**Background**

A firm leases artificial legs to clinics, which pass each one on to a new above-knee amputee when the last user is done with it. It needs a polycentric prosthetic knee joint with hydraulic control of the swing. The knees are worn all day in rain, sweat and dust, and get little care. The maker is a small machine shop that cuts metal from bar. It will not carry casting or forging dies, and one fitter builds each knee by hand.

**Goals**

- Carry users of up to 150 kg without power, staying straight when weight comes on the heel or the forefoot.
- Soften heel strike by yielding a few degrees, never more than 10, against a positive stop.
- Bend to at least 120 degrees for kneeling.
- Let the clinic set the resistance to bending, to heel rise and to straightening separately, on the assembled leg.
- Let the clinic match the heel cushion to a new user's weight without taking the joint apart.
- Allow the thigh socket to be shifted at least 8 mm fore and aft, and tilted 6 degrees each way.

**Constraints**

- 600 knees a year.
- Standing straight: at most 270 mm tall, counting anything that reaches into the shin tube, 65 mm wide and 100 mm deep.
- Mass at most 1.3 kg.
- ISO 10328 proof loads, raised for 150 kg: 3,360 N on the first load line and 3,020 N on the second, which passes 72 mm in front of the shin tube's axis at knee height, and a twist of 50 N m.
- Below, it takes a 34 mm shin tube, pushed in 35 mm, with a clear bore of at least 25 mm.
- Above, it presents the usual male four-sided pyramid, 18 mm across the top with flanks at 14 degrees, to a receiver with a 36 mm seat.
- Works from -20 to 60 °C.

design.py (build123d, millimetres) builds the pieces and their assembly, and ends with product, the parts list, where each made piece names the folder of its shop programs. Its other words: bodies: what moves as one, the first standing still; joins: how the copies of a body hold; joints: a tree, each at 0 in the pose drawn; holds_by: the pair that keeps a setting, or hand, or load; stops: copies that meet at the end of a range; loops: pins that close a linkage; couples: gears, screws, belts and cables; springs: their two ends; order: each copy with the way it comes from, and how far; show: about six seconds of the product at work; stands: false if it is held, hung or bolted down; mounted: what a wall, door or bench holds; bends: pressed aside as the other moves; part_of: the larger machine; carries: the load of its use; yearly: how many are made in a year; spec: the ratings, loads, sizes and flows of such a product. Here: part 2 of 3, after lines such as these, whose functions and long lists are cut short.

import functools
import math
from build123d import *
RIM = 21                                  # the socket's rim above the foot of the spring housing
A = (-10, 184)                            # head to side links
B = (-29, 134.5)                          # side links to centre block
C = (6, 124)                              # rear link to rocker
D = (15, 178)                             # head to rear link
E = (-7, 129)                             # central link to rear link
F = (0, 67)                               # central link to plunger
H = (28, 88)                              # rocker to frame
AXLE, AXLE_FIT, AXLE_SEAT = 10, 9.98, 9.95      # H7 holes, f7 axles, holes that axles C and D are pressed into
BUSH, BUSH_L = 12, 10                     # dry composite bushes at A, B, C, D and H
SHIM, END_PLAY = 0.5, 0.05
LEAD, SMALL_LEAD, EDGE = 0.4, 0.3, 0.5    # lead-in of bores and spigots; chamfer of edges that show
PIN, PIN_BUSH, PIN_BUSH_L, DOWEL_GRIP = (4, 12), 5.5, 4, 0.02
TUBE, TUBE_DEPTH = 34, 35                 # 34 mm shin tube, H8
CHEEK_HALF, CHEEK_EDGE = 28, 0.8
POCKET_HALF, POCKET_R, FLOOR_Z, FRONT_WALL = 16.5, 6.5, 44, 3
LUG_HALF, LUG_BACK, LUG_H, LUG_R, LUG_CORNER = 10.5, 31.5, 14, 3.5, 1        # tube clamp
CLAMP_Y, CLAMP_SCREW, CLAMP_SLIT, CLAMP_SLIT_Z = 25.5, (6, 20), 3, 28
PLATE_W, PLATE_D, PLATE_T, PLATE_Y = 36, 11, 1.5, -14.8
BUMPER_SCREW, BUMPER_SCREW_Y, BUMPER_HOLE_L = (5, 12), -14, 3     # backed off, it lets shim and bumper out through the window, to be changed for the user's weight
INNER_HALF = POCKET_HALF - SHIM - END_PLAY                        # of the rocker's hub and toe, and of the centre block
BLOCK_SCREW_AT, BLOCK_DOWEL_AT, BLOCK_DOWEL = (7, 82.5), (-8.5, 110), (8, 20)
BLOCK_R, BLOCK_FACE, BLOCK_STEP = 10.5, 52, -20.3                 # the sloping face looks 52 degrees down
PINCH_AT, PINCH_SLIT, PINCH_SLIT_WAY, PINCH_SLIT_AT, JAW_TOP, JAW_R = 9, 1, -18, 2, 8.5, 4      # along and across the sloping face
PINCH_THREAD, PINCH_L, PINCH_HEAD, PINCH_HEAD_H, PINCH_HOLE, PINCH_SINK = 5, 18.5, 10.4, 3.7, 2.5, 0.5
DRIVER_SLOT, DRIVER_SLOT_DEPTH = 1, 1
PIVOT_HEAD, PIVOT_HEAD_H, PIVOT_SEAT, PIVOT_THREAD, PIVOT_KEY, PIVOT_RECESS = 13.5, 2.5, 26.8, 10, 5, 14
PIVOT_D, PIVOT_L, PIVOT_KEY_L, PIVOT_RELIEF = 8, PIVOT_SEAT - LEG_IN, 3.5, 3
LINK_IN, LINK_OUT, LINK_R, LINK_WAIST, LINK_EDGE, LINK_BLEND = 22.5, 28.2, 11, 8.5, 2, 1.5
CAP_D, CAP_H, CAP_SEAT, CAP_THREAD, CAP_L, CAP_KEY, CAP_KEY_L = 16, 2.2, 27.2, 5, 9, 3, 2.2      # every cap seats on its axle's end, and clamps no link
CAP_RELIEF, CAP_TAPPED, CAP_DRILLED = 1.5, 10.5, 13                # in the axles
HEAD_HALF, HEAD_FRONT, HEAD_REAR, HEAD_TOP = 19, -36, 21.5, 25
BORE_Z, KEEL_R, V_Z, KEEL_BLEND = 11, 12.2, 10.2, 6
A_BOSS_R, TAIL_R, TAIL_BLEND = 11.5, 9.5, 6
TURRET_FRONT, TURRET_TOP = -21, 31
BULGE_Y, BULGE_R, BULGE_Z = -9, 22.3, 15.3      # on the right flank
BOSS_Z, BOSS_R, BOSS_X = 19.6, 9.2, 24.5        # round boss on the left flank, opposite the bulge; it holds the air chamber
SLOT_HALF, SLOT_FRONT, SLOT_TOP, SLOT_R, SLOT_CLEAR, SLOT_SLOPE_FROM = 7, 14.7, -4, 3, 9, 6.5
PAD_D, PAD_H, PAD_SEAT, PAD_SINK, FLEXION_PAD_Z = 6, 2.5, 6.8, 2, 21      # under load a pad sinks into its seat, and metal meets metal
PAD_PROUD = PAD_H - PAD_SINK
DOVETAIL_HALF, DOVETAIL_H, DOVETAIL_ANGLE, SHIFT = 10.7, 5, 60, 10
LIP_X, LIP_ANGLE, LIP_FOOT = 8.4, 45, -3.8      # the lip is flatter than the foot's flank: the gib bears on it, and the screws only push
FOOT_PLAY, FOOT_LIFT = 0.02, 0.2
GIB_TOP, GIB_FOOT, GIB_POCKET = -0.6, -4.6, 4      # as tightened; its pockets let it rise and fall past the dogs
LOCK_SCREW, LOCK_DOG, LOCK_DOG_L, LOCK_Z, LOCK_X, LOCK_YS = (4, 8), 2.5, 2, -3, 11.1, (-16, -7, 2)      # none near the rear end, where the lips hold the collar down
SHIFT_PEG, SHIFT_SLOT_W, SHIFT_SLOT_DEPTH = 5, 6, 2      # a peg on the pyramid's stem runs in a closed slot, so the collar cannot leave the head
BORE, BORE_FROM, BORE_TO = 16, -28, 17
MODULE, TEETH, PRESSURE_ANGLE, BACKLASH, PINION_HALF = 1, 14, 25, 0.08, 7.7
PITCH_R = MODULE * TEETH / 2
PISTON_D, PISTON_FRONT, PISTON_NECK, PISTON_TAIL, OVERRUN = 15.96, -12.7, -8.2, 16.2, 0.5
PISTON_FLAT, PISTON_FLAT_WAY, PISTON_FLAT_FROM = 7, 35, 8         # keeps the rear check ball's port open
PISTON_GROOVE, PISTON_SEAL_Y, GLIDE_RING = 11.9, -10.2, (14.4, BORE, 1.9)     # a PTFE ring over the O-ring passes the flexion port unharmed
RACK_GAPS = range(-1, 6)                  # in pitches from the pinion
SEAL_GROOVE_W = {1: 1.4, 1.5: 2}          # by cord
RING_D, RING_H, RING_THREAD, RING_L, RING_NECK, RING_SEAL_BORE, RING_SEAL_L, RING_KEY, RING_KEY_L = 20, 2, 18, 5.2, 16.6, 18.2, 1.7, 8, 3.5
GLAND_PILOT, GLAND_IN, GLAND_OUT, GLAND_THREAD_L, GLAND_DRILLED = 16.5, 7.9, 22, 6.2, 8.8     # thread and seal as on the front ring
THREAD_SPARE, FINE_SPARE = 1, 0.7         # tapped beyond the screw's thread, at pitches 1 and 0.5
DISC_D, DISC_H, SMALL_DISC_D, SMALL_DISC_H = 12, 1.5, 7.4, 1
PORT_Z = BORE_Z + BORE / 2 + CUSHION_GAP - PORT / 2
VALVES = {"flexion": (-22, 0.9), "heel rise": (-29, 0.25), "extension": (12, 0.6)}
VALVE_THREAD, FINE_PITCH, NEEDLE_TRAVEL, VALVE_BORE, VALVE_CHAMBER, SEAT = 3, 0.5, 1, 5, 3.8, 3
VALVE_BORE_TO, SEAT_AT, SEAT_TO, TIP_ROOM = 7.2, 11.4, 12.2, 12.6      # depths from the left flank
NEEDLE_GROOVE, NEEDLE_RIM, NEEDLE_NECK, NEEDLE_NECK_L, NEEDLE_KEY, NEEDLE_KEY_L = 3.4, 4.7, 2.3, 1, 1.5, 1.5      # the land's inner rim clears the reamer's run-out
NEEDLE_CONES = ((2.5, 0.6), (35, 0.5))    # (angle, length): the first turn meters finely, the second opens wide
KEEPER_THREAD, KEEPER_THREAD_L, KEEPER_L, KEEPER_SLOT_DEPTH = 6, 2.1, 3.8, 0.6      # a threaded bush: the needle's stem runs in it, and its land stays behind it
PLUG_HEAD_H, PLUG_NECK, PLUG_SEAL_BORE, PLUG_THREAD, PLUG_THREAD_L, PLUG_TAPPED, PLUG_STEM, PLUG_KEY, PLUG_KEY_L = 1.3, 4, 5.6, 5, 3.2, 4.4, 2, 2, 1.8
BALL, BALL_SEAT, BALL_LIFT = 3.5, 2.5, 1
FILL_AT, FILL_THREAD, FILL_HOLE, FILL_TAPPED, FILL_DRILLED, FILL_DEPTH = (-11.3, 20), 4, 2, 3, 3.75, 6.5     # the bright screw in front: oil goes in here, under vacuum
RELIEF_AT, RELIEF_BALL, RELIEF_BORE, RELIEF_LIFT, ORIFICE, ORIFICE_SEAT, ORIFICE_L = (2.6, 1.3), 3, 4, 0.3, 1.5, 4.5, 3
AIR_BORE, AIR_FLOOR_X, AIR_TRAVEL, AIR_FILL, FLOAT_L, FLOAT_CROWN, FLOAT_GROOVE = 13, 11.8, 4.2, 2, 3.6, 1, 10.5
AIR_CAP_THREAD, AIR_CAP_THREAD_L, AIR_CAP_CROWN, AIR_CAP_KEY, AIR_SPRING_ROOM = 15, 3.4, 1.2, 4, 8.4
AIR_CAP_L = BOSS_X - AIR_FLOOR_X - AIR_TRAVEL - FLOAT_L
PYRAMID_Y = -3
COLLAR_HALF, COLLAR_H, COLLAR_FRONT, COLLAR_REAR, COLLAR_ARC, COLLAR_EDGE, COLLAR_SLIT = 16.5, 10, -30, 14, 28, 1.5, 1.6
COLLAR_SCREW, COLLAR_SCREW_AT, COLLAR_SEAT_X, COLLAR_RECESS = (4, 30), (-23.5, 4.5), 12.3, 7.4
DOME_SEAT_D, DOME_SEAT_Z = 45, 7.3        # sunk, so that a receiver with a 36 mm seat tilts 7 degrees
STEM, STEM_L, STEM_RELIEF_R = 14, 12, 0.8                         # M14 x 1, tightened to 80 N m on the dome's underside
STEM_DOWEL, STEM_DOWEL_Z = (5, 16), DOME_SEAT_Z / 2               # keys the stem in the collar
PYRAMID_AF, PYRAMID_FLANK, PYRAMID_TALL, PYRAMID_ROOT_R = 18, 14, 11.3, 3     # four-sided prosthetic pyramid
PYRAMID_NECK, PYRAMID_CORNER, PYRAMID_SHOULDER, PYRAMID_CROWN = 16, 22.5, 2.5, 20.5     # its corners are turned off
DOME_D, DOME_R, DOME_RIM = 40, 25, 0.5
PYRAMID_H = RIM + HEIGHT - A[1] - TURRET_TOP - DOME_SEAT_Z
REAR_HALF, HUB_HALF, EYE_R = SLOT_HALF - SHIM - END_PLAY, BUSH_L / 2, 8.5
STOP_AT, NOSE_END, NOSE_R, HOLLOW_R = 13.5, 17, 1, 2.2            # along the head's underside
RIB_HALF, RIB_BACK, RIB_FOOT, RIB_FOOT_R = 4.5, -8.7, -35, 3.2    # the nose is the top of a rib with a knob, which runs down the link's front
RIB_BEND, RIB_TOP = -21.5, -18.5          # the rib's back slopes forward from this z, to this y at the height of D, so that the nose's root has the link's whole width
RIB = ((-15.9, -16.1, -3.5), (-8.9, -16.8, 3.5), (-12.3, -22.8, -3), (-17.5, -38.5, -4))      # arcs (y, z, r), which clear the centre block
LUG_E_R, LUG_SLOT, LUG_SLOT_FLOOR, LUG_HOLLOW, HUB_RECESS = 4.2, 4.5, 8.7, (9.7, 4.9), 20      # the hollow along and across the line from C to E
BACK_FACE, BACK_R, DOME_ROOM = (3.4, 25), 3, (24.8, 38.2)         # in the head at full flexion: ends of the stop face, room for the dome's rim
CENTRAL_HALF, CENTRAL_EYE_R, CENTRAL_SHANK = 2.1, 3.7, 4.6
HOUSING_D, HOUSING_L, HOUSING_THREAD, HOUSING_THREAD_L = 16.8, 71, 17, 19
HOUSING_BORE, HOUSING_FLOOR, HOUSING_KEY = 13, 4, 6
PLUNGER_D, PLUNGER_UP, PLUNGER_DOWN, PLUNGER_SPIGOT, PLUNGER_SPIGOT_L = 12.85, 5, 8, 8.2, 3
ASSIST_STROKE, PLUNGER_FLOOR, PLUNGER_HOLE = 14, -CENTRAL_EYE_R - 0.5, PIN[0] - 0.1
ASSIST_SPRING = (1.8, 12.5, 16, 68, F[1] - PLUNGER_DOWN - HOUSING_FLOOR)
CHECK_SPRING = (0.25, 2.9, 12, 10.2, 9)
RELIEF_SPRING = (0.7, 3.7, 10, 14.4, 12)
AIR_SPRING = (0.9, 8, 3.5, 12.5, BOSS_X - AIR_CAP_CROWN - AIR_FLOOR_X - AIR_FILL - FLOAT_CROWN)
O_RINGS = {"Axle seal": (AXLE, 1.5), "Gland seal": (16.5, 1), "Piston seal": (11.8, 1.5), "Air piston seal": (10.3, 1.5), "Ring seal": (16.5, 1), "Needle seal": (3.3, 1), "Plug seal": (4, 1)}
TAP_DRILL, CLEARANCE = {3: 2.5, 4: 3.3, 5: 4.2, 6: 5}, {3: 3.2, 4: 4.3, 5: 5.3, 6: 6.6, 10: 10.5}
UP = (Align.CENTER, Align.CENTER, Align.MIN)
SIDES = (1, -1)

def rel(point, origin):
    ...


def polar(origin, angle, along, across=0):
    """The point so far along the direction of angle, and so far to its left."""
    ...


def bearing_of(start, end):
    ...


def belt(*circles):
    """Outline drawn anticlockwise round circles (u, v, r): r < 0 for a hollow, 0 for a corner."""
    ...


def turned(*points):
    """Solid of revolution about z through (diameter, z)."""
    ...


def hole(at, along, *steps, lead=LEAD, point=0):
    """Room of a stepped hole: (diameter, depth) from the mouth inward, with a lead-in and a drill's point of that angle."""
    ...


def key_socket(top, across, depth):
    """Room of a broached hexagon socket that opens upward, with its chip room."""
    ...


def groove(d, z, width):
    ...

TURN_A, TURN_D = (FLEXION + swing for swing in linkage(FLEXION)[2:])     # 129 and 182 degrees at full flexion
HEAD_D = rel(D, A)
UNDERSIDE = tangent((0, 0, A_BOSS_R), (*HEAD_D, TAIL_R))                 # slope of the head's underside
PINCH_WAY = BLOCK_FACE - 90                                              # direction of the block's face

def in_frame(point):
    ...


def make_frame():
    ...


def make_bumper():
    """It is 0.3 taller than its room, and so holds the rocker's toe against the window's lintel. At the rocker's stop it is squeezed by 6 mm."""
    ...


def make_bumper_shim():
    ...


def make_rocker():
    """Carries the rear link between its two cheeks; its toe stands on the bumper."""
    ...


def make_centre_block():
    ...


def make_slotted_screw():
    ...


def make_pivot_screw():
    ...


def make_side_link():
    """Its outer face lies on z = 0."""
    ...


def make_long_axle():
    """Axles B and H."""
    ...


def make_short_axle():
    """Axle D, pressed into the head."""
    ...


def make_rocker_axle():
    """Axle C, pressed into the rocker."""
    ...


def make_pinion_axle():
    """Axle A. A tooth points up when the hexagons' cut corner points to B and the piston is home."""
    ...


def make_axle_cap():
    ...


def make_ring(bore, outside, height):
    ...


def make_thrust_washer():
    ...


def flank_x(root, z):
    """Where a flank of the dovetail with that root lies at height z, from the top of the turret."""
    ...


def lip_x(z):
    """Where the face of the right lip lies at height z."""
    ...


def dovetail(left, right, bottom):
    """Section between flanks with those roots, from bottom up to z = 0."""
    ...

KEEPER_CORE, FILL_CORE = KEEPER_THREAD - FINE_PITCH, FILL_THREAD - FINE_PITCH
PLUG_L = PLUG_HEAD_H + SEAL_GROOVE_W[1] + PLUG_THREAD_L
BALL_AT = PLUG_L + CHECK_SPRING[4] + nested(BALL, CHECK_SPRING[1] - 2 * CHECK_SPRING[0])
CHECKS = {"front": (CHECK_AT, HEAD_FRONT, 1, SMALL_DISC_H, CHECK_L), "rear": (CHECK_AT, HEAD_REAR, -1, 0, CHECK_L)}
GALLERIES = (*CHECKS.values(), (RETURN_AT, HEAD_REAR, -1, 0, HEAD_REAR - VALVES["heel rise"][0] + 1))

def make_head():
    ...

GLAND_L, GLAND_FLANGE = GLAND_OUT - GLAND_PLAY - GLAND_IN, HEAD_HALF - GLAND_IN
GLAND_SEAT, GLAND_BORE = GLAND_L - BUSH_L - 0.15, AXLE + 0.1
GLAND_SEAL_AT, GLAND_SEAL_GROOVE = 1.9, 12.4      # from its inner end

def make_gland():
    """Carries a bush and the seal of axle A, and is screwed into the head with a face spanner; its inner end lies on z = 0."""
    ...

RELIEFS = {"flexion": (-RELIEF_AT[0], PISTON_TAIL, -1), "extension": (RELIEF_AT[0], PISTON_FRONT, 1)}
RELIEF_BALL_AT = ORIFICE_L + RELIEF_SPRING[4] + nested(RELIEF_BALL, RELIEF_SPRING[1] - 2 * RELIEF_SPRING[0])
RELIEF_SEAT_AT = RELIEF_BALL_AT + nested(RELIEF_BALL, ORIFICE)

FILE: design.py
@functools.cache
def make_piston():
    """Its axis is y, with y = 0 over the pinion. Over the last 2.5 mm the tail covers the extension port and leaves the oil a bleed of 0.2 mm2, which cushions the stop."""
    d, pitch_z = PISTON_D, PITCH_R - BORE_Z
    lean, half = math.tan(math.radians(PRESSURE_ANGLE)), math.pi * MODULE / 4
    with BuildPart() as piston:
        add(turned((0, PISTON_FRONT), (d - 2 * EDGE, PISTON_FRONT), (d, PISTON_FRONT + EDGE), (d, PISTON_TAIL - SMALL_LEAD), (d - 2 * SMALL_LEAD, PISTON_TAIL), (0, PISTON_TAIL)).cut(
            groove(PISTON_GROOVE, PISTON_SEAL_Y, SEAL_GROOVE_W[1.5])).rotate(Axis.X, -90))
        with BuildSketch(Plane.YZ):  # rack
            with Locations((PISTON_NECK, pitch_z - MODULE)):
                Rectangle(40, 10, align=(Align.MIN, Align.MAX))
            with Locations([(k * math.pi * MODULE, pitch_z) for k in RACK_GAPS]):
                Polygon((-half - lean * MODULE, -MODULE), (half + lean * MODULE, -MODULE), (half - 1.25 * lean * MODULE, 1.25 * MODULE), (1.25 * lean * MODULE - half, 1.25 * MODULE), align=None)
        extrude(amount=BORE, both=True, mode=Mode.SUBTRACT)
        with Locations(Rot(0, 90 - PISTON_FLAT_WAY, 0) * Pos(0, PISTON_FLAT_FROM, PISTON_FLAT)):
            Box(BORE, 40, 5, align=(Align.CENTER, Align.MIN, Align.MIN), mode=Mode.SUBTRACT)
        for x, end, way in RELIEFS.values():
            add(hole((x, end, RELIEF_AT[1]), (0, way, 0), (ORIFICE_SEAT, ORIFICE_L), (RELIEF_BORE, RELIEF_SEAT_AT), (ORIFICE, PISTON_TAIL - PISTON_FRONT), lead=0), mode=Mode.SUBTRACT)
    return piston.part


def make_orifice_plug():
    """Seat of a relief spring; it is pressed home on a shoulder."""
    d = ORIFICE_SEAT + 0.04
    with BuildPart() as plug:
        add(turned((ORIFICE, 0), (d, 0), (d, ORIFICE_L - SMALL_LEAD), (d - 2 * SMALL_LEAD, ORIFICE_L), (ORIFICE, ORIFICE_L)))
    return plug.part


def make_air_piston():
    """Parts the oil from the air and the spring behind it; z = 0 is its oil face."""
    d = AIR_BORE - 0.08
    with BuildPart() as piston:
        add(turned((0, 0), (d - 2 * SMALL_LEAD, 0), (d, SMALL_LEAD), (d, FLOAT_L), (AIR_SPRING_ROOM, FLOAT_L), (AIR_SPRING_ROOM, FLOAT_CROWN), (0, FLOAT_CROWN)))
        add(groove(FLOAT_GROOVE, FLOAT_L / 2, SEAL_GROOVE_W[1.5]), mode=Mode.SUBTRACT)
    return piston.part


def make_air_cap():
    """Closes the left boss, flush on z = 0; its key socket is the air chamber's vent."""
    d, pilot = AIR_CAP_THREAD, AIR_CAP_THREAD - FINE_PITCH - 0.2
    with BuildPart() as cap:
        add(turned((AIR_SPRING_ROOM, -AIR_CAP_L), (pilot, -AIR_CAP_L), (pilot, -AIR_CAP_THREAD_L), (d, (d - pilot) / 2 - AIR_CAP_THREAD_L), (d, -SMALL_LEAD), (d - 2 * SMALL_LEAD, 0),
                   (0, 0), (0, -AIR_CAP_CROWN), (AIR_SPRING_ROOM, -AIR_CAP_CROWN)))
        add(key_socket(0, AIR_CAP_KEY, AIR_CAP_CROWN), mode=Mode.SUBTRACT)
    return cap.part


def make_front_ring():
    """Closes the cylinder; the dark disc hides its key socket."""
    d = RING_THREAD
    with BuildPart() as ring:
        add(turned((0, -RING_L), (d - 1.4, -RING_L), (d, 0.7 - RING_L), (d, -RING_SEAL_L), (RING_NECK, -RING_SEAL_L), (RING_NECK, 0),
                   (RING_D, 0), (RING_D, RING_H - EDGE), (RING_D - 2 * EDGE, RING_H), (0, RING_H)))
        add(hole((0, 0, RING_H), (0, 0, -1), (DISC_D, DISC_H), lead=SMALL_LEAD), mode=Mode.SUBTRACT)
        add(key_socket(RING_H - DISC_H, RING_KEY, RING_KEY_L), mode=Mode.SUBTRACT)
    return ring.part


def make_disc(d, h):
    d -= 0.1
    with BuildPart() as disc:
        add(turned((0, -h), (d, -h), (d, -SMALL_LEAD), (d - 2 * SMALL_LEAD, 0), (0, 0)))
    return disc.part


def make_ring_disc():
    return make_disc(DISC_D, DISC_H)


def make_plug_disc():
    return make_disc(SMALL_DISC_D, SMALL_DISC_H)


NEEDLE_LAND_END = VALVE_BORE_TO - NEEDLE_TRAVEL         # from the end of its stem, which is flush with the keeper when wide open
NEEDLE_SEAL_AT, NEEDLE_THREAD_L = (KEEPER_L + NEEDLE_LAND_END) / 2, KEEPER_L - NEEDLE_NECK_L


def make_valve_needle():
    """Its stem ends on z = 0. The seal runs in a plain bore behind the thread, and never meets it; the land stops square on the bore's floor and on the keeper."""
    d, land = VALVE_THREAD, VALVE_BORE - 0.06
    cone = [(SEAT - 0.01, -NEEDLE_LAND_END), (SEAT - 0.01, NEEDLE_TRAVEL - SEAT_AT)]
    for angle, length in NEEDLE_CONES:
        cone.append((cone[-1][0] - 2 * length * math.tan(math.radians(angle)), cone[-1][1] - length))
    with BuildPart() as needle:
        add(turned((0, 0), (d - 2 * SMALL_LEAD, 0), (d, -SMALL_LEAD), (d, -KEEPER_L), (land, -KEEPER_L), (land, -NEEDLE_SEAL_AT),
                   (NEEDLE_RIM, -NEEDLE_SEAL_AT), (NEEDLE_RIM, -NEEDLE_LAND_END), *cone, (0, cone[-1][1])))
        add([groove(NEEDLE_GROOVE, -NEEDLE_SEAL_AT, SEAL_GROOVE_W[1]), groove(NEEDLE_NECK, NEEDLE_NECK_L / 2 - KEEPER_L, NEEDLE_NECK_L)], mode=Mode.SUBTRACT)
        add(key_socket(0, NEEDLE_KEY, NEEDLE_KEY_L), mode=Mode.SUBTRACT)
    return needle.part


def make_needle_keeper():
    d, pilot = KEEPER_THREAD, KEEPER_CORE - 0.1
    with BuildPart() as keeper:
        add(turned((0, -KEEPER_L), (VALVE_BORE, -KEEPER_L), (pilot, (pilot - VALVE_BORE) / 2 - KEEPER_L), (pilot, -KEEPER_THREAD_L), (d, (d - pilot) / 2 - KEEPER_THREAD_L), (d, 0), (0, 0)))
        Hole(VALVE_THREAD / 2)
        Box(2 * d, DRIVER_SLOT, 2 * KEEPER_SLOT_DEPTH, mode=Mode.SUBTRACT)
    return keeper.part


PLUG_STEM_TO = BALL_AT - BALL / 2 - BALL_LIFT


def make_gallery_plug():
    """Its face lies on z = 0. It seats under its head, over an O-ring; its stem guides a check spring and stops the ball."""
    d, head, neck_end = PLUG_THREAD, SMALL_DISC_D - 0.1, PLUG_HEAD_H + SEAL_GROOVE_W[1]
    with BuildPart() as plug:
        add(turned((0, -PLUG_STEM_TO), (PLUG_STEM - 2 * SMALL_LEAD, -PLUG_STEM_TO), (PLUG_STEM, SMALL_LEAD - PLUG_STEM_TO), (PLUG_STEM, -PLUG_L), (d - 1.2, -PLUG_L), (d, 0.6 - PLUG_L),
                   (d, -neck_end), (PLUG_NECK, -neck_end), (PLUG_NECK, -PLUG_HEAD_H), (head, -PLUG_HEAD_H), (head, -SMALL_LEAD), (head - 2 * SMALL_LEAD, 0), (0, 0)))
        add(key_socket(0, PLUG_KEY, PLUG_KEY_L), mode=Mode.SUBTRACT)
    return plug.part


FILL_SEAT_AT = FILL_DRILLED + (FILL_CORE - FILL_HOLE) / 2 / math.tan(math.radians(59))
FILL_THREAD_L, FILL_TIP = FILL_TAPPED - FINE_SPARE, 0.4


def make_port_plug():
    """The fill and bleed screw; its 90 degree cone seats on the edge of the hole behind it."""
    d, pilot = FILL_THREAD, FILL_CORE - 0.2
    with BuildPart() as plug:
        add(turned((0, -FILL_SEAT_AT - FILL_TIP), (FILL_HOLE - 2 * FILL_TIP, -FILL_SEAT_AT - FILL_TIP), (pilot, (pilot - FILL_HOLE) / 2 - FILL_SEAT_AT), (pilot, -FILL_THREAD_L),
                   (d, (d - pilot) / 2 - FILL_THREAD_L), (d, -SMALL_LEAD), (d - 2 * SMALL_LEAD, 0), (0, 0)))
        add(key_socket(0, PLUG_KEY, PLUG_KEY_L), mode=Mode.SUBTRACT)
    return plug.part


def make_stop_pad():
    with BuildPart() as pad:
        Cylinder(PAD_D / 2, PAD_H, align=UP)
    return pad.part


# ================================================================ collar, gib and pyramid
def collar_outline():
    with BuildSketch() as plan:
        with Locations((0, COLLAR_FRONT + COLLAR_ARC)):
            Circle(COLLAR_ARC)
        with Locations((0, COLLAR_REAR)):
            Rectangle(2 * COLLAR_HALF, 50, align=(Align.CENTER, Align.MAX), mode=Mode.INTERSECT)
        fillet(plan.vertices().group_by(Axis.Y)[-1], 6)
        fillet([v for v in plan.vertices() if v.Y < 0 and abs(v.X) > 1], 2)
    return plan.sketch.face()


FOOT_ROOT, FOOT_H = DOVETAIL_HALF - FOOT_PLAY, DOVETAIL_H - FOOT_LIFT


@functools.cache
def make_collar():
    y, z = COLLAR_SCREW_AT
    with BuildPart() as collar:
        with BuildSketch(Plane.XZ):
            add(dovetail(FOOT_ROOT, FOOT_ROOT, -FOOT_H))
        extrude(amount=-COLLAR_FRONT, both=True)
        with BuildSketch():
            add(collar_outline())
        extrude(amount=COLLAR_H, both=True, mode=Mode.INTERSECT)
        with BuildSketch():
            add(collar_outline())
        extrude(amount=COLLAR_H)
        fillet(collar.faces().sort_by(Axis.Z)[-1].edges(), COLLAR_EDGE)
        add(hole((0, 0, COLLAR_H), (0, 0, -1), (DOME_SEAT_D, COLLAR_H - DOME_SEAT_Z), lead=0), mode=Mode.SUBTRACT)
        add(hole((0, 0, DOME_SEAT_Z), (0, 0, -1), (STEM, DOME_SEAT_Z + DOVETAIL_H)), mode=Mode.SUBTRACT)
        Box(COLLAR_SLIT, 40, 40, align=(Align.CENTER, Align.MAX, Align.CENTER), mode=Mode.SUBTRACT)
        add(hole((20, y, z), (-1, 0, 0), (CLEARANCE[COLLAR_SCREW[0]], 20), (COLLAR_SCREW[0], 40), lead=0), mode=Mode.SUBTRACT)
        with BuildSketch(Plane.YZ.offset(COLLAR_SEAT_X)):  # recess of the screw's head, open to the front
            with Locations(((y + COLLAR_FRONT) / 2, z)):
                SlotCenterToCenter(y - COLLAR_FRONT, COLLAR_RECESS)
        extrude(amount=10, mode=Mode.SUBTRACT)
        add(hole((-COLLAR_HALF, 0, STEM_DOWEL_Z), (1, 0, 0), (STEM_DOWEL[0] - DOWEL_GRIP, COLLAR_HALF), lead=SMALL_LEAD), mode=Mode.SUBTRACT)
    return collar.part


GIB_BACK = lip_x(LIP_FOOT)
GIB_SECTION = [(flank_x(FOOT_ROOT, GIB_FOOT), GIB_FOOT), (GIB_BACK, GIB_FOOT), (GIB_BACK, LIP_FOOT), (lip_x(GIB_TOP), GIB_TOP), (flank_x(FOOT_ROOT, GIB_TOP), GIB_TOP)]


def make_gib():
    """From the top of the turret, over axis A; the dogs of the lock screws press on the floors of its pockets, and keep it in the slide."""
    with BuildPart() as gib:
        with BuildSketch(Plane.XZ.offset(-HEAD_REAR)):
            Polygon(*GIB_SECTION, align=None)
        extrude(amount=HEAD_REAR - TURRET_FRONT)
        add([hole((HEAD_HALF, y, LOCK_Z), (-1, 0, 0), (GIB_POCKET, HEAD_HALF - LOCK_X), lead=0) for y in LOCK_YS], mode=Mode.SUBTRACT)
    return gib.part


DOME_CENTRE = DOME_RIM - math.sqrt(DOME_R ** 2 - (DOME_D / 2) ** 2)
PEG_END = -DOME_SEAT_Z - DOVETAIL_H - SHIFT_SLOT_DEPTH + FOOT_LIFT


def beside_pyramid():
    """What is milled away beside one flank, down to the round root."""
    lean, floor, top = math.tan(math.radians(PYRAMID_FLANK)), PYRAMID_H - PYRAMID_TALL, PYRAMID_H + 2 * PYRAMID_ROOT_R
    with BuildSketch() as waste:
        Polygon((PYRAMID_AF / 2 - PYRAMID_TALL * lean, floor), (DOME_D / 2, floor), (DOME_D / 2, top), (PYRAMID_AF / 2 + (top - PYRAMID_H) * lean, top), align=None)
        fillet(waste.vertices().sort_by(Axis.X)[0], PYRAMID_ROOT_R)
    return waste.sketch.face()


@functools.cache
def make_pyramid():
    """Standard four-sided pyramid on a spherical dome; z = 0 is the dome's underside. Flanks and dowel hole are cut square to the seated thread."""
    r, relief, neck = STEM / 2, STEM_RELIEF_R, (PYRAMID_NECK / 2, DOME_CENTRE + math.sqrt(DOME_R ** 2 - (PYRAMID_NECK / 2) ** 2))
    with BuildPart() as pyramid:
        with BuildSketch(Plane.XZ) as section:
            with BuildLine():
                Polyline(neck, (PYRAMID_CORNER / 2, PYRAMID_H - PYRAMID_SHOULDER), (PYRAMID_CROWN / 2, PYRAMID_H), (0, PYRAMID_H), (0, PEG_END), (SHIFT_PEG / 2 - SMALL_LEAD, PEG_END),
                         (SHIFT_PEG / 2, PEG_END + SMALL_LEAD), (SHIFT_PEG / 2, -STEM_L), (r - 0.7, -STEM_L), (r, 0.7 - STEM_L), (r, -2 * relief))
                ThreePointArc((r, -2 * relief), (r - relief, -relief), (r, 0))
                Polyline((r, 0), (DOME_D / 2, 0), (DOME_D / 2, DOME_RIM))
                RadiusArc((DOME_D / 2, DOME_RIM), neck, -DOME_R)
            make_face()
            fillet([v for v in section.vertices() if math.dist((v.X, v.Y), neck) < 0.01], PYRAMID_ROOT_R)
        revolve(axis=Axis.Z)
        for k in range(4):
            with BuildSketch(Plane.XZ.rotated((0, 0, 90 * k))):
                add(beside_pyramid())
            extrude(amount=DOME_D / 2, both=True, mode=Mode.SUBTRACT)
        add(hole((-STEM, 0, STEM_DOWEL_Z - DOME_SEAT_Z), (1, 0, 0), (STEM_DOWEL[0] + 0.05, STEM + 0.5), lead=0), mode=Mode.SUBTRACT)
    return pyramid.part


# ================================================================ rear link and extension assist
def under_head(along, below):
    """From D: so far forward along the head's underside, and so far below it."""
    return polar((0, 0), UNDERSIDE, -along, -TAIL_R - below)


def flexed(point):
    """Where a point of the head (from A) lies on the rear link (from D) at full flexion."""
    return polar((0, 0), -TURN_D, *rel(point, HEAD_D))


BACK_Y = HEAD_REAR + PAD_PROUD            # the link's back at full flexion, in the head
BACK_WAY = -TURN_D                        # the way into the link's back
FLEXION_PAD_AT = flexed((BACK_Y, FLEXION_PAD_Z))


def rear_link_outline():
    """The nose is the extension stop, and slopes so that it lands flat on the head. The flat of the back is the flexion stop."""
    slope, tip, (low, high) = PAD_PROUD / STOP_AT, NOSE_END - NOSE_R, BACK_FACE
    root = math.sqrt((EYE_R + HOLLOW_R + 0.1) ** 2 - (TAIL_R - HOLLOW_R) ** 2)
    return belt((0, 0, EYE_R), (*under_head(root, slope * root - HOLLOW_R), -HOLLOW_R), (*under_head(tip, slope * tip + NOSE_R), NOSE_R), *RIB, (*rel(E, D), LUG_E_R),
                (*polar(rel(C, D), bearing_of(C, E), *LUG_HOLLOW), -HOLLOW_R), (*rel(C, D), EYE_R), (*flexed(DOME_ROOM), -BACK_R), (*flexed((BACK_Y + BACK_R, high)), BACK_R), (*flexed((BACK_Y - HOLLOW_R, low)), -HOLLOW_R))


def beside_rib():
    """What is milled off both flanks to leave the rib."""
    r, front = RIB_FOOT_R, RIB_BACK - 20
    return belt((RIB_BACK - r, RIB_FOOT + r, r), (RIB_BACK - r, RIB_BEND, r), (RIB_TOP, 0, 0), (front, 0, 0), (front, RIB_FOOT, 0))


@functools.cache
def make_rear_link():
    c, e = rel(C, D), rel(E, D)
    with BuildPart() as link:
        with BuildSketch(Plane.YZ):
            add(rear_link_outline())
        extrude(amount=REAR_HALF, both=True)
        with Locations((0, c[0] - LUG_SLOT_FLOOR, e[1])):  # fork for the central link
            Box(LUG_SLOT, 20, 20, align=(Align.CENTER, Align.MAX, Align.CENTER), mode=Mode.SUBTRACT)
        for side in SIDES:
            with BuildSketch(Plane.YZ.offset(side * RIB_HALF)):
                add(beside_rib())
            extrude(amount=side * REAR_HALF, mode=Mode.SUBTRACT)
            inward = (-side, 0, 0)
            add([hole((side * REAR_HALF, *c), inward, (HUB_RECESS, REAR_HALF - HUB_HALF), lead=0), hole((side * HUB_HALF, *c), inward, (BUSH, HUB_HALF)),
                 hole((side * REAR_HALF, 0, 0), inward, (BUSH, REAR_HALF)), hole((side * REAR_HALF, *e), inward, (PIN[0] - DOWEL_GRIP, REAR_HALF), lead=SMALL_LEAD)], mode=Mode.SUBTRACT)
        add(hole((0, *FLEXION_PAD_AT), (0, *polar((0, 0), BACK_WAY, 1)), (PAD_SEAT, PAD_SINK), lead=0), mode=Mode.SUBTRACT)
    return link.part


def central_link_outline():
    """From E; under its upper eye the shank is set forward, past the rear link's hub."""
    way, length, r, half = bearing_of(E, F), math.dist(E, F), CENTRAL_EYE_R, CENTRAL_SHANK / 2
    return belt((0, 0, r), (*polar((0, 0), way, length - 8, -half - 6), -6), (*rel(F, E), r), (*polar((0, 0), way, length - 8, half + 6), -6), (*polar((0, 0), way, 8, CENTRAL_SHANK - r + 6), -6))


@functools.cache
def make_central_link():
    with BuildPart() as link:
        with BuildSketch(Plane.YZ):
            add(central_link_outline())
        extrude(amount=CENTRAL_HALF, both=True)
        add([hole((side * CENTRAL_HALF, *eye), (-side, 0, 0), (PIN_BUSH, CENTRAL_HALF), lead=SMALL_LEAD) for side in SIDES for eye in ((0, 0), rel(F, E))], mode=Mode.SUBTRACT)
    return link.part


def make_plunger():
    d, foot = PLUNGER_D, -PLUNGER_DOWN - PLUNGER_SPIGOT_L
    with BuildPart() as plunger:
        add(turned((0, foot), (PLUNGER_SPIGOT - 1, foot), (PLUNGER_SPIGOT, foot + 0.5), (PLUNGER_SPIGOT, -PLUNGER_DOWN), (d - 0.6, -PLUNGER_DOWN), (d, 0.3 - PLUNGER_DOWN),
                   (d, PLUNGER_UP - 0.5), (d - 1, PLUNGER_UP), (0, PLUNGER_UP)))
        with Locations((0, 0, PLUNGER_FLOOR)):
            Box(LUG_SLOT, 2 * d, 20, align=UP, mode=Mode.SUBTRACT)
        add(hole((d, 0, 0), (-1, 0, 0), (PLUNGER_HOLE, 2 * d), lead=0), mode=Mode.SUBTRACT)
    return plunger.part


def make_spring_housing():
    """The white cylinder. Screwing it in raises the spring's preload."""
    d, thread, start = HOUSING_D, HOUSING_THREAD, HOUSING_L - HOUSING_THREAD_L
    with BuildPart() as housing:
        add(turned((0, 0), (d, 0), (d, start), (thread, start + 0.1), (thread, HOUSING_L - 0.7), (thread - 1.4, HOUSING_L), (0, HOUSING_L)))
        fillet(housing.edges().sort_by(Axis.Z)[0], 1)
        add(hole((0, 0, HOUSING_L), (0, 0, -1), (HOUSING_BORE, HOUSING_L - HOUSING_FLOOR)), mode=Mode.SUBTRACT)
        add(key_socket(HOUSING_FLOOR, HOUSING_KEY, HOUSING_FLOOR), mode=Mode.SUBTRACT)
    return housing.part


def make_spring(sizes):
    wire, outside, _, _, fitted = sizes
    return make_ring(outside - 2 * wire, outside, fitted)


def make_assist_spring():
    return make_spring(ASSIST_SPRING)


def make_check_spring():
    return make_spring(CHECK_SPRING)


def make_relief_spring():
    return make_spring(RELIEF_SPRING)


def make_air_spring():
    return make_spring(AIR_SPRING)


# ================================================================ bought parts
def make_bush(bore, outside, length, lead):
    with BuildPart() as bush:
        Cylinder(outside / 2, length, align=UP)
        chamfer(bush.edges().filter_by(GeomType.CIRCLE), lead, lead * math.tan(math.radians(20)), reference=bush.faces().filter_by(GeomType.CYLINDER)[0])
        Cylinder(bore / 2, 3 * length, mode=Mode.SUBTRACT)
        chamfer(bush.edges().filter_by(GeomType.CIRCLE).filter_by(lambda e: abs(e.radius - bore / 2) < 0.01), 0.1 * (outside - bore))
        with Locations((0, -outside / 2, 0)):
            Box(0.1 + 0.008 * outside, outside, 3 * length, mode=Mode.SUBTRACT)  # the joint
    return bush.part


def make_dowel(d, length):
    """Its leading end lies on z = 0."""
    lead = {4: 0.63, 5: 0.8, 8: 1.6}[d]
    with BuildPart() as dowel:
        with Locations((0, 0, lead)):
            Cylinder(d / 2, length - lead, align=UP)
        fillet(dowel.edges().sort_by(Axis.Z)[-1], 0.08 * d)
        Cone(d / 2 - lead * math.tan(math.radians(15)), d / 2, lead, align=UP)
    return dowel.part


def make_cap_screw(d, length):
    head, key = {4: (7, 3), 6: (10, 5)}[d]
    with BuildPart() as screw:
        add(turned((0, -length), (0.8 * d, -length), (d, 0.1 * d - length), (d, 0), (head, 0), (head, 0.9 * d), (head - 0.2 * d, d), (0, d)))
        add(key_socket(d, key, 0.45 * d), mode=Mode.SUBTRACT)
        with BuildSketch(Plane.XY.offset(0.15 * d)):  # knurl
            with PolarLocations(head / 2, 24):
                Rectangle(0.04 * head, 0.04 * head, rotation=45)
        extrude(amount=d, mode=Mode.SUBTRACT)
    return screw.part


def make_set_screw(d, length):
    with BuildPart() as screw:
        add(turned((0, -length), (0.77 * d, -length), (d, 0.12 * d - length), (d, 0), (0, 0)))
        add(key_socket(0, d / 2, 0.3 * d), mode=Mode.SUBTRACT)
    return screw.part


LOCK_THREAD_L = LOCK_SCREW[1] - LOCK_DOG_L - (LOCK_SCREW[0] - LOCK_DOG) / 2


def make_lock_screw():
    d, length = LOCK_SCREW
    with BuildPart() as screw:
        add(turned((0, -length), (LOCK_DOG, -length), (LOCK_DOG, LOCK_DOG_L - length), (d, -LOCK_THREAD_L), (d, 0), (0, 0)))
        add(key_socket(0, d / 2, 0.5 * d), mode=Mode.SUBTRACT)
    return screw.part


def make_o_ring(bore, cord):
    with BuildPart() as ring:
        Torus((bore + cord) / 2, cord / 2)
    return ring.part


def make_ball(d):
    with BuildPart() as ball:
        Sphere(d / 2)
    return ball.part


# ================================================================ assembly
def across(x, point, side=1):
    """A place on a cross axis, with z pointing outward on that side."""
    return Plane((side * x, *point), x_dir=(0, 0, 1), z_dir=(side, 0, 0)).location


def along_y(point, way):
    """A place with z pointing along y."""
    return Plane(point, x_dir=(1, 0, 0), z_dir=(0, way, 0)).location


def in_head(y, z):
    return A[0] + y, A[1] + z


def in_cylinder(y):
    return 0, *in_head(y, BORE_Z)

def in_gallery(gallery, depth):
    """So far behind the face of its plug."""
    (x, z), face, way, sunk, _ = gallery
    return x, *in_head(face + way * (sunk + depth), z)


def in_relief(relief, depth):
    x, end, way = relief
    return x, *in_head(end + way * depth, BORE_Z + RELIEF_AT[1])


def slanted(point, angle):
    """A place in the middle plane, with z pointing at that angle from y."""
    return Plane((0, *point), x_dir=(1, 0, 0), z_dir=(0, *polar((0, 0), angle, 1))).location


AIR_AT, FLOAT_X = in_head(BULGE_Y, BOSS_Z), AIR_FLOOR_X + AIR_FILL
NEEDLES = [(HEAD_HALF - NEEDLE_TRAVEL + lift, in_head(y, PORT_Z)) for y, lift in VALVES.values()]
COLLAR_AT = (PYRAMID_Y, A[1] + TURRET_TOP)
BUSHES = [*((x, at, side) for x, at in ((GLAND_IN + GLAND_SEAT, A), (POCKET_HALF + END_PLAY, B), (INNER_HALF - BUSH_L - 0.2, H)) for side in SIDES), (-BUSH_L / 2, C), (-BUSH_L / 2, D)]

if __name__ == "__main__":
    cap, long_axle, gland, washer, pad = make_axle_cap(), make_long_axle(), make_gland(), make_thrust_washer(), make_stop_pad()
    shim, pivot_shim, pivot = make_ring(AXLE + 0.06, 16, SHIM), make_ring(PIVOT_D + 0.06, 14, SHIM), make_pivot_screw()
    bush, pin_bush, pin, block_dowel = make_bush(AXLE, BUSH, BUSH_L, 0.6), make_bush(PIN[0], PIN_BUSH, PIN_BUSH_L, 0.5), make_dowel(*PIN), make_dowel(*BLOCK_DOWEL)
    needle, keeper, gallery_plug, orifice_plug, lock_screw = make_valve_needle(), make_needle_keeper(), make_gallery_plug(), make_orifice_plug(), make_lock_screw()
    check_ball, check_spring, relief_ball, relief_spring = make_ball(BALL), make_check_spring(), make_ball(RELIEF_BALL), make_relief_spring()
    axle_seal, gland_seal, piston_seal, air_piston_seal, ring_seal, needle_seal, plug_seal = (make_o_ring(*size) for size in O_RINGS.values())
    link_way = (0, *polar((0, 0), bearing_of(B, A), 1))
    assembly = Compound(children=[
        Pos(0, 0, RIM) * make_frame(),  # Frame-1
        across(LUG_HALF, (CLAMP_Y, RIM + LUG_H / 2)) * make_cap_screw(*CLAMP_SCREW),  # Tube clamp screw-1
        Pos(0, PLATE_Y, RIM + FLOOR_Z) * make_bumper_shim(),  # Bumper shim-1
        Pos(0, PLATE_Y, RIM + FLOOR_Z + PLATE_T) * make_bumper(),  # Stance bumper-1
        Pos(0, BUMPER_SCREW_Y, RIM + TUBE_DEPTH + 1) * Rot(180, 0, 0) * make_set_screw(*BUMPER_SCREW),  # Bumper screw-1
        Pos(0, *H) * make_rocker(),  # Rocker-1
        Pos(0, *B) * make_centre_block(),  # Centre block-1
        slanted(polar(B, PINCH_WAY, PINCH_AT, -BLOCK_R), PINCH_WAY - 90) * Rot(0, 0, 15) * make_slotted_screw(),  # Slotted screw-1
        *[across(PIVOT_SEAT, BLOCK_SCREW_AT, side) * pivot for side in SIDES],  # Pivot screw
        *[across(POCKET_HALF - SHIM, BLOCK_SCREW_AT, side) * pivot_shim for side in SIDES],  # Pivot shim
        *[across(CHEEK_HALF - BLOCK_DOWEL[1], BLOCK_DOWEL_AT, side) * block_dowel for side in SIDES],  # Block dowel
        *[Plane((side * LINK_OUT, *B), x_dir=link_way, z_dir=(side, 0, 0)).location * make_side_link() for side in SIDES],  # Side link
        across(0, A) * make_pinion_axle(),  # Pinion axle-1
        *[across(0, at) * long_axle for at in (B, H)],  # Long axle
        across(0, C) * make_rocker_axle(),  # Rocker axle-1
        across(0, D) * make_short_axle(),  # Short axle-1
        *[across(CAP_SEAT, at, side) * cap for at in (A, B, H) for side in SIDES],  # Axle cap
        *[across(*place) * bush for place in BUSHES],  # Axle bush
        *[across(LINK_IN - SHIM, A, side) * washer for side in SIDES],  # Thrust washer
        *[across(x - SHIM, at, side) * shim for x, at in ((POCKET_HALF, B), (CAP_SEAT, B), (POCKET_HALF, H), (SLOT_HALF, D)) for side in SIDES],  # Axle shim
        Pos(0, *A) * make_head(),  # Head-1
        *[across(GLAND_IN, A, side) * gland for side in SIDES],  # Gland
        *[across(GLAND_IN + GLAND_SEAL_AT, A, side) * axle_seal for side in SIDES],  # Axle seal
        *[across(HEAD_HALF - RING_SEAL_L / 2, A, side) * gland_seal for side in SIDES],  # Gland seal
        Pos(in_cylinder(0)) * make_piston(),  # Piston-1
        along_y(in_cylinder(PISTON_SEAL_Y), 1) * piston_seal,  # Piston seal-1
        along_y(in_cylinder(PISTON_SEAL_Y - GLIDE_RING[2] / 2), 1) * make_ring(*GLIDE_RING),  # Glide ring-1
        *[along_y(in_relief(relief, 0), relief[2]) * orifice_plug for relief in RELIEFS.values()],  # Orifice plug
        *[along_y(in_relief(relief, ORIFICE_L), relief[2]) * relief_spring for relief in RELIEFS.values()],  # Relief spring
        *[along_y(in_relief(relief, RELIEF_BALL_AT), relief[2]) * relief_ball for relief in RELIEFS.values()],  # Relief ball
        across(FLOAT_X, AIR_AT, -1) * make_air_piston(),  # Air piston-1
        across(FLOAT_X + FLOAT_L / 2, AIR_AT, -1) * air_piston_seal,  # Air piston seal-1
        across(FLOAT_X + FLOAT_CROWN, AIR_AT, -1) * make_air_spring(),  # Air spring-1
        across(BOSS_X, AIR_AT, -1) * make_air_cap(),  # Air cap-1
        along_y(in_cylinder(HEAD_FRONT), -1) * make_front_ring(),  # Front ring-1
        along_y(in_cylinder(HEAD_FRONT + RING_SEAL_L / 2), -1) * ring_seal,  # Ring seal-1
        along_y(in_cylinder(HEAD_FRONT - RING_H), -1) * make_ring_disc(),  # Ring disc-1
        along_y(in_gallery(CHECKS["front"], -SMALL_DISC_H), -1) * make_plug_disc(),  # Plug disc-1
        along_y((FILL_AT[0], *in_head(HEAD_FRONT, FILL_AT[1])), -1) * make_port_plug(),  # Port plug-1
        *[across(x, at, -1) * needle for x, at in NEEDLES],  # Valve needle
        *[across(x - NEEDLE_SEAL_AT, at, -1) * needle_seal for x, at in NEEDLES],  # Needle seal
        *[across(HEAD_HALF, at, -1) * keeper for _, at in NEEDLES],  # Needle keeper
        *[along_y(in_gallery(check, BALL_AT), check[2]) * check_ball for check in CHECKS.values()],  # Check ball
        *[along_y(in_gallery(check, PLUG_L), check[2]) * check_spring for check in CHECKS.values()],  # Check spring
        *[along_y(in_gallery(gallery, 0), -gallery[2]) * gallery_plug for gallery in GALLERIES],  # Gallery plug
        *[along_y(in_gallery(gallery, PLUG_HEAD_H + SEAL_GROOVE_W[1] / 2), gallery[2]) * plug_seal for gallery in GALLERIES],  # Plug seal
        Pos(0, *COLLAR_AT) * make_collar(),  # Collar-1
        Pos(0, *polar(COLLAR_AT, 90, DOME_SEAT_Z)) * make_pyramid(),  # Pyramid-1
        across(COLLAR_HALF - STEM_DOWEL[1], polar(COLLAR_AT, 90, STEM_DOWEL_Z), -1) * make_dowel(*STEM_DOWEL),  # Stem dowel-1
        across(COLLAR_SEAT_X, polar(COLLAR_AT, 0, *COLLAR_SCREW_AT)) * make_cap_screw(*COLLAR_SCREW),  # Collar screw-1
        Pos(0, *in_head(0, TURRET_TOP)) * make_gib(),  # Gib-1
        *[across(LOCK_X + LOCK_SCREW[1], in_head(y, TURRET_TOP + LOCK_Z)) * lock_screw for y in LOCK_YS],  # Lock screw
        Pos(0, *D) * make_rear_link(),  # Rear link-1
        slanted(polar(D, 0, *under_head(STOP_AT, PAD_PROUD)), UNDERSIDE + 90) * pad,  # Stop pad-1
        slanted(polar(polar(D, 0, *FLEXION_PAD_AT), BACK_WAY, -PAD_PROUD), BACK_WAY) * pad,  # Stop pad-2
        Pos(0, *E) * make_central_link(),  # Central link-1
        *[across(-PIN_BUSH_L / 2, at) * pin_bush for at in (E, F)],  # Pin bush
        *[across(-PIN[1] / 2, at) * pin for at in (E, F)],  # Link pin
        Pos(0, *F) * make_plunger(),  # Plunger-1
        Pos(0, 0, HOUSING_FLOOR) * make_assist_spring(),  # Assist spring-1
        Location() * make_spring_housing(),  # Spring housing-1
    ])


# ================================================================ product
ALLOY, STAINLESS, ACETAL = "aluminium 7075-T6", "stainless steel 303", "acetal (POM)"
TOUGH = "stainless steel 420"      # bar hardened and tempered as supplied, 600 MPa yield; pyramid, gib and axles are hardened again after cutting
BLACK, BRIGHT, WHITE, DARK = "#141416 anodised", "stainless steel", "white plastic", "black plastic"
X, Y, Z = (1, 0, 0), (0, 1, 0), (0, 0, 1)
FLEXING = (-1, 0, 0)
LEFT, REAR, FRONT, DOWN = (-1, 0, 0), Y, (0, -1, 0), (0, 0, -1)


def made(name, material, finish, *threads):
    return {name: {"folder": name.lower().replace(" ", "_"), "material": material, "finish": finish, "threads": list(threads)}}


def bought(name, sold_as, material=None, finish=None, grams=None):
    return {name: {key: value for key, value in (("bought", sold_as), ("material", material), ("finish", finish), ("grams", grams)) if value}}


def dowel(name, size, grams):
    return bought(name, "hardened dowel pin %d m6 x %d, martensitic stainless steel, ISO 8734" % size, "stainless steel 420, hardened", BRIGHT, grams)


def male(d, pitch, start, end):
    return {"male": True, "d": d, "pitch": pitch, "from": [0, 0, start], "to": [0, 0, end]}


def female(d, pitch, mouth, way, start, end):
    """From depth start to depth end in a hole."""
    return {"male": False, "d": d, "pitch": pitch, **{key: [m + depth * w for m, w in zip(mouth, way)] for key, depth in (("from", start), ("to", end))}}


def copies(name, *numbers):
    return [f"{name}-{n}" for n in numbers]


def outward(side):
    return [side, 0, 0]


def put(names, way, travel):
    return {"put": names, "from": list(way), "travel": travel}


def both_sides(name, first, travel):
    """Two steps, from the right and from the left; copies are numbered right first."""
    return [put([f"{name}-{first + k}"], outward(side), travel) for k, side in enumerate(SIDES)]


def sealed(group, body, *seals):
    """A piece with its rings stretched on, made ready aside."""
    return {"group": group, "steps": [put([body], Z, 0), *({"put": [seal], "in_place": "opened"} for seal in seals)]}


def hinge(name, on, moves, at, **more):
    return {"name": name, "type": "hinge", "on": on, "moves": moves, "at": [0, *at], "axis": FLEXING, **more}


def slide(name, on, moves, at, axis, travel, **more):
    return {"name": name, "type": "slide", "on": on, "moves": moves, "at": list(at), "axis": axis, "range": list(travel), **more}


def valve_range(name):
    """Degrees from as delivered to wide open, and to shut."""
    return [360 * (VALVES[name][1] - lift) / FINE_PITCH for lift in (NEEDLE_TRAVEL, 0)]


CAP_THREADS = [female(CAP_THREAD, 0.8, (0, 0, end * CAP_SEAT), (0, 0, -end), CAP_RELIEF, CAP_TAPPED) for end in SIDES]
HEAD_THREADS = [female(RING_THREAD, 1, (0, HEAD_FRONT, BORE_Z), Y, RING_SEAL_L, RING_L + THREAD_SPARE),
                *(female(RING_THREAD, 1, (side * HEAD_HALF, 0, 0), outward(-side), RING_SEAL_L, GLAND_THREAD_L + THREAD_SPARE) for side in SIDES),
                female(AIR_CAP_THREAD, FINE_PITCH, (-BOSS_X, BULGE_Y, BOSS_Z), X, 0, AIR_CAP_THREAD_L + FINE_SPARE),
                female(FILL_THREAD, FINE_PITCH, (FILL_AT[0], HEAD_FRONT, FILL_AT[1]), Y, 0, FILL_TAPPED),
                *(female(KEEPER_THREAD, FINE_PITCH, (-HEAD_HALF, y, PORT_Z), X, 0, KEEPER_THREAD_L + FINE_SPARE) for y, _ in VALVES.values()),
                *(female(PLUG_THREAD, 0.8, (x, face + way * (sunk + PLUG_L - PLUG_THREAD_L), z), (0, way, 0), 0, PLUG_TAPPED) for (x, z), face, way, sunk, _ in GALLERIES)]
AXLES, LOCK_SCREWS = ("Pinion axle-1", "Long axle-1", "Long axle-2"), copies("Lock screw", 1, 2, 3)
BUSH_SEATS = ("Gland-1", "Gland-2", "Side link-1", "Side link-2", "Rocker-1", "Rocker-1", "Rear link-1", "Rear link-1")
BUSH_STRIP = "mild steel strip with sintered bronze and PTFE lining"
OIL_BAR = 130      # the relief valves pass the whole flow: 18 N m of damping on the pinion
OUT_OF_HEAD, OUT_OF_BACK = (0, *polar((0, 0), UNDERSIDE, 0, -1)), (0, *polar((0, 0), BACK_WAY, -1))
KNEE_Z = 205       # height of the knee's reference plane in ISO 10328

product = {
    "name": "Polycentric hydraulic prosthetic knee",
    "yearly": 600,
    "part_of": "above-knee prosthesis",
    "stands": False,
    "mounted": ["Frame-1"],
    "pieces": {
        **made("Frame", ALLOY, BLACK, female(HOUSING_THREAD, 1, (0, 0, 0), Z, TUBE_DEPTH, FLOOR_Z),
               *(female(PIVOT_THREAD, 1, (side * CHEEK_HALF, *in_frame(BLOCK_SCREW_AT)), outward(-side), PIVOT_RELIEF, CHEEK_HALF - POCKET_HALF) for side in SIDES)),
        **made("Centre block", ALLOY, BLACK, female(PINCH_THREAD, 0.8, (0, *polar((0, 0), PINCH_WAY, PINCH_AT)), (0, *polar((0, 0), PINCH_WAY, 0, 1)), PINCH_SLIT_AT + PINCH_SLIT / 2, JAW_TOP)),
        **made("Rocker", ALLOY, BLACK),
        **made("Side link", ALLOY, BLACK),
        **made("Head", ALLOY, BLACK, *HEAD_THREADS),
        **made("Rear link", "alloy steel 42CrMo4", "#55524d nickel"),      # bar hardened and tempered as supplied, 750 MPa yield
        **made("Central link", ALLOY, BLACK),
        **made("Collar", TOUGH, BRIGHT, female(STEM, 1, (0, 0, 0), Z, DOME_SEAT_Z, -FOOT_H)),
        **made("Gib", TOUGH, BRIGHT),
        **made("Pyramid", TOUGH, BRIGHT, male(STEM, 1, -2 * STEM_RELIEF_R, -STEM_L)),
        **made("Pinion axle", "case-hardening steel 16MnCr5", "nickel", *CAP_THREADS),
        **made("Long axle", TOUGH, BRIGHT, *CAP_THREADS),
        **made("Short axle", TOUGH, BRIGHT),
        **made("Rocker axle", TOUGH, BRIGHT),
        **made("Axle cap", TOUGH, BRIGHT, male(CAP_THREAD, 0.8, -1.5, -CAP_L)),
        **made("Pivot screw", TOUGH, BRIGHT, male(PIVOT_THREAD, 1, -1.8, POCKET_HALF + END_PLAY - PIVOT_SEAT)),
        **made("Slotted screw", STAINLESS, BRIGHT, male(PINCH_THREAD, 0.8, -9, -PINCH_L)),
        **made("Thrust washer", "stainless steel 301", BRIGHT),      # hard-rolled strip
        **made("Gland", ALLOY, BLACK, male(RING_THREAD, 1, GLAND_FLANGE - RING_SEAL_L, GLAND_FLANGE - GLAND_THREAD_L)),
        **made("Piston", "case-hardening steel 16MnCr5", "bright steel"),
        **made("Orifice plug", "brass C360", "brass"),
        **made("Air piston", "brass C360", "brass"),
        **made("Air cap", ALLOY, BLACK, male(AIR_CAP_THREAD, FINE_PITCH, 0, -AIR_CAP_THREAD_L)),
        **made("Front ring", STAINLESS, BRIGHT, male(RING_THREAD, 1, -RING_SEAL_L, -RING_L)),
        **made("Ring disc", "ABS", DARK),
        **made("Plug disc", "ABS", DARK),
        **made("Valve needle", TOUGH, BRIGHT, male(VALVE_THREAD, FINE_PITCH, 0, -NEEDLE_THREAD_L)),
        **made("Needle keeper", STAINLESS, BRIGHT, male(KEEPER_THREAD, FINE_PITCH, 0, -KEEPER_THREAD_L), female(VALVE_THREAD, FINE_PITCH, (0, 0, 0), DOWN, 0, KEEPER_L)),
        **made("Gallery plug", STAINLESS, BRIGHT, male(PLUG_THREAD, 0.8, PLUG_THREAD_L - PLUG_L, -PLUG_L)),
        **made("Port plug", STAINLESS, BRIGHT, male(FILL_THREAD, FINE_PITCH, 0, -FILL_THREAD_L)),
        **made("Stance bumper", "rubber", "#c8141e plastic"),      # press-cured polyurethane of 92 Shore A, about 700 N/mm; the same mould makes softer grades of 513 and 373 N/mm
        **made("Bumper shim", ACETAL, WHITE),
        **made("Stop pad", "rubber NBR", "black rubber"),      # 90 Shore A
        **made("Plunger", ACETAL, WHITE),
        **made("Spring housing", ACETAL, WHITE, male(HOUSING_THREAD, 1, HOUSING_L - HOUSING_THREAD_L, HOUSING_L)),
        **made("Assist spring", "spring steel", "bright steel"),      # shot-peened: it makes its whole stroke at every step
        **made("Air spring", "spring steel", "bright steel"),
        **made("Check spring", "spring steel", "bright steel"),
        **made("Relief spring", "spring steel", "bright steel"),
        **bought("Axle bush", "wrapped composite bush 10 x 12 x 10", BUSH_STRIP, "tin-plated steel", 2.59),
        **bought("Pin bush", "wrapped composite bush 4 x 5.5 x 4", BUSH_STRIP, "tin-plated steel", 0.34),
        **bought("Axle shim", "shim ring 10 x 16 x 0.5, stainless steel, DIN 988", "stainless steel", BRIGHT, 0.48),
        **bought("Pivot shim", "shim ring 8 x 14 x 0.5, stainless steel, DIN 988", "stainless steel", BRIGHT, 0.41),
        **dowel("Link pin", PIN, 1.18),
        **dowel("Block dowel", BLOCK_DOWEL, 7.8),
        **dowel("Stem dowel", STEM_DOWEL, 2.45),
        **bought("Glide ring", "PTFE piston seal ring %g x %g x %g, for an O-ring" % GLIDE_RING, "PTFE", "grey plastic", 0.2),
        **bought("Check ball", f"BALL {BALL}"),
        **bought("Relief ball", f"BALL {RELIEF_BALL}"),
        **bought("Tube clamp screw", "ISO4762 M%dx%d" % CLAMP_SCREW, finish=BRIGHT),
        **bought("Collar screw", "ISO4762 M%dx%d" % COLLAR_SCREW, finish=BRIGHT),
        **bought("Bumper screw", "ISO4026 M%dx%d" % BUMPER_SCREW),
        "Lock screw": {"bought": "set screw with dog point, ISO 4028 M%d x %d" % LOCK_SCREW, "material": "steel 45H", "finish": "blackened steel", "grams": 0.5,
                       "threads": [male(LOCK_SCREW[0], 0.7, 0, -LOCK_THREAD_L)]},
        **{name: {"bought": "ORING %gx%g" % size, "material": "rubber NBR"} for name, size in O_RINGS.items()},
    },
    "bodies": {      # shims float; each goes with one neighbour here
        "frame": ["Frame-1", "Centre block-1"],
        "rocker": ["Rocker-1", "Rocker axle-1", *copies("Axle bush", 5, 6)],
        "side links": [*copies("Side link", 1, 2), "Pinion axle-1", *copies("Axle cap", 1, 2), *copies("Axle bush", 3, 4), *copies("Thrust washer", 1, 2)],
        "rear link": ["Rear link-1", "Stop pad-2", "Link pin-1", *copies("Axle bush", 7, 8)],
        "head": ["Head-1", "Short axle-1", "Front ring-1", "Ring seal-1", "Ring disc-1", "Plug disc-1", "Port plug-1", "Air cap-1", "Air spring-1", "Gib-1", "Stop pad-1", *copies("Axle shim", 7, 8),
                 *(copy for name in ("Gland", "Axle bush", "Axle seal", "Gland seal", "Check spring") for copy in copies(name, 1, 2)),
                 *(copy for name in ("Gallery plug", "Plug seal", "Needle keeper") for copy in copies(name, 1, 2, 3)), *LOCK_SCREWS],
        "collar": ["Collar-1", "Pyramid-1", "Collar screw-1", "Stem dowel-1"],
        "piston": ["Piston-1", "Piston seal-1", "Glide ring-1", *copies("Orifice plug", 1, 2), *copies("Relief spring", 1, 2)],
        "air piston": ["Air piston-1", "Air piston seal-1"],
        **{f"{name} needle": [f"Valve needle-{k}", f"Needle seal-{k}"] for k, name in enumerate(VALVES, 1)},
        **{f"{name} check ball": [f"Check ball-{k}"] for k, name in enumerate(CHECKS, 1)},
        **{f"{name} relief ball": [f"Relief ball-{k}"] for k, name in enumerate(RELIEFS, 1)},
        "central link": ["Central link-1", *copies("Pin bush", 1, 2)],
        "plunger": ["Plunger-1", "Link pin-2"],
        "housing": ["Spring housing-1", "Assist spring-1"],
    },
    "joins": [      # wrapped bushes are oversize when free, and are drawn as fitted
        *([f"Axle bush-{k}", seat, "press"] for k, seat in enumerate(BUSH_SEATS, 1)),
        *([copy, "Central link-1", "press"] for copy in copies("Pin bush", 1, 2)),
        *([copy, seat, "press"] for copy in copies("Block dowel", 1, 2) for seat in ("Frame-1", "Centre block-1")),
        *([copy, "Piston-1", "press"] for copy in copies("Orifice plug", 1, 2)),
        ["Short axle-1", "Head-1", "press"], ["Rocker axle-1", "Rocker-1", "press"], ["Stem dowel-1", "Collar-1", "press"],
        ["Link pin-1", "Rear link-1", "press"], ["Link pin-2", "Plunger-1", "press"],
        ["Stop pad-1", "Head-1", "glue"], ["Stop pad-2", "Rear link-1", "glue"], ["Ring disc-1", "Front ring-1", "glue"], ["Plug disc-1", "Head-1", "glue"],
        *([screw, seat, "glue"] for screw, seat in (*zip(copies("Axle cap", 1, 3, 5), AXLES), *zip(copies("Axle cap", 2, 4, 6), AXLES),      # thread locker
                                                    ("Pivot screw-1", "Frame-1"), ("Pivot screw-2", "Frame-1"), ("Bumper screw-1", "Frame-1"), ("Pyramid-1", "Collar-1"))),
        *([screw, "Head-1", "glue"] for screw in (*copies("Gland", 1, 2), *copies("Needle keeper", 1, 2, 3), *LOCK_SCREWS)),      # thread locker
        *([copy, "Pinion axle-1", "glue"] for copy in copies("Side link", 1, 2)),      # retaining compound takes the play out of the hexagons
        ["Centre block-1", "Long axle-1", "clamp"],
    ],
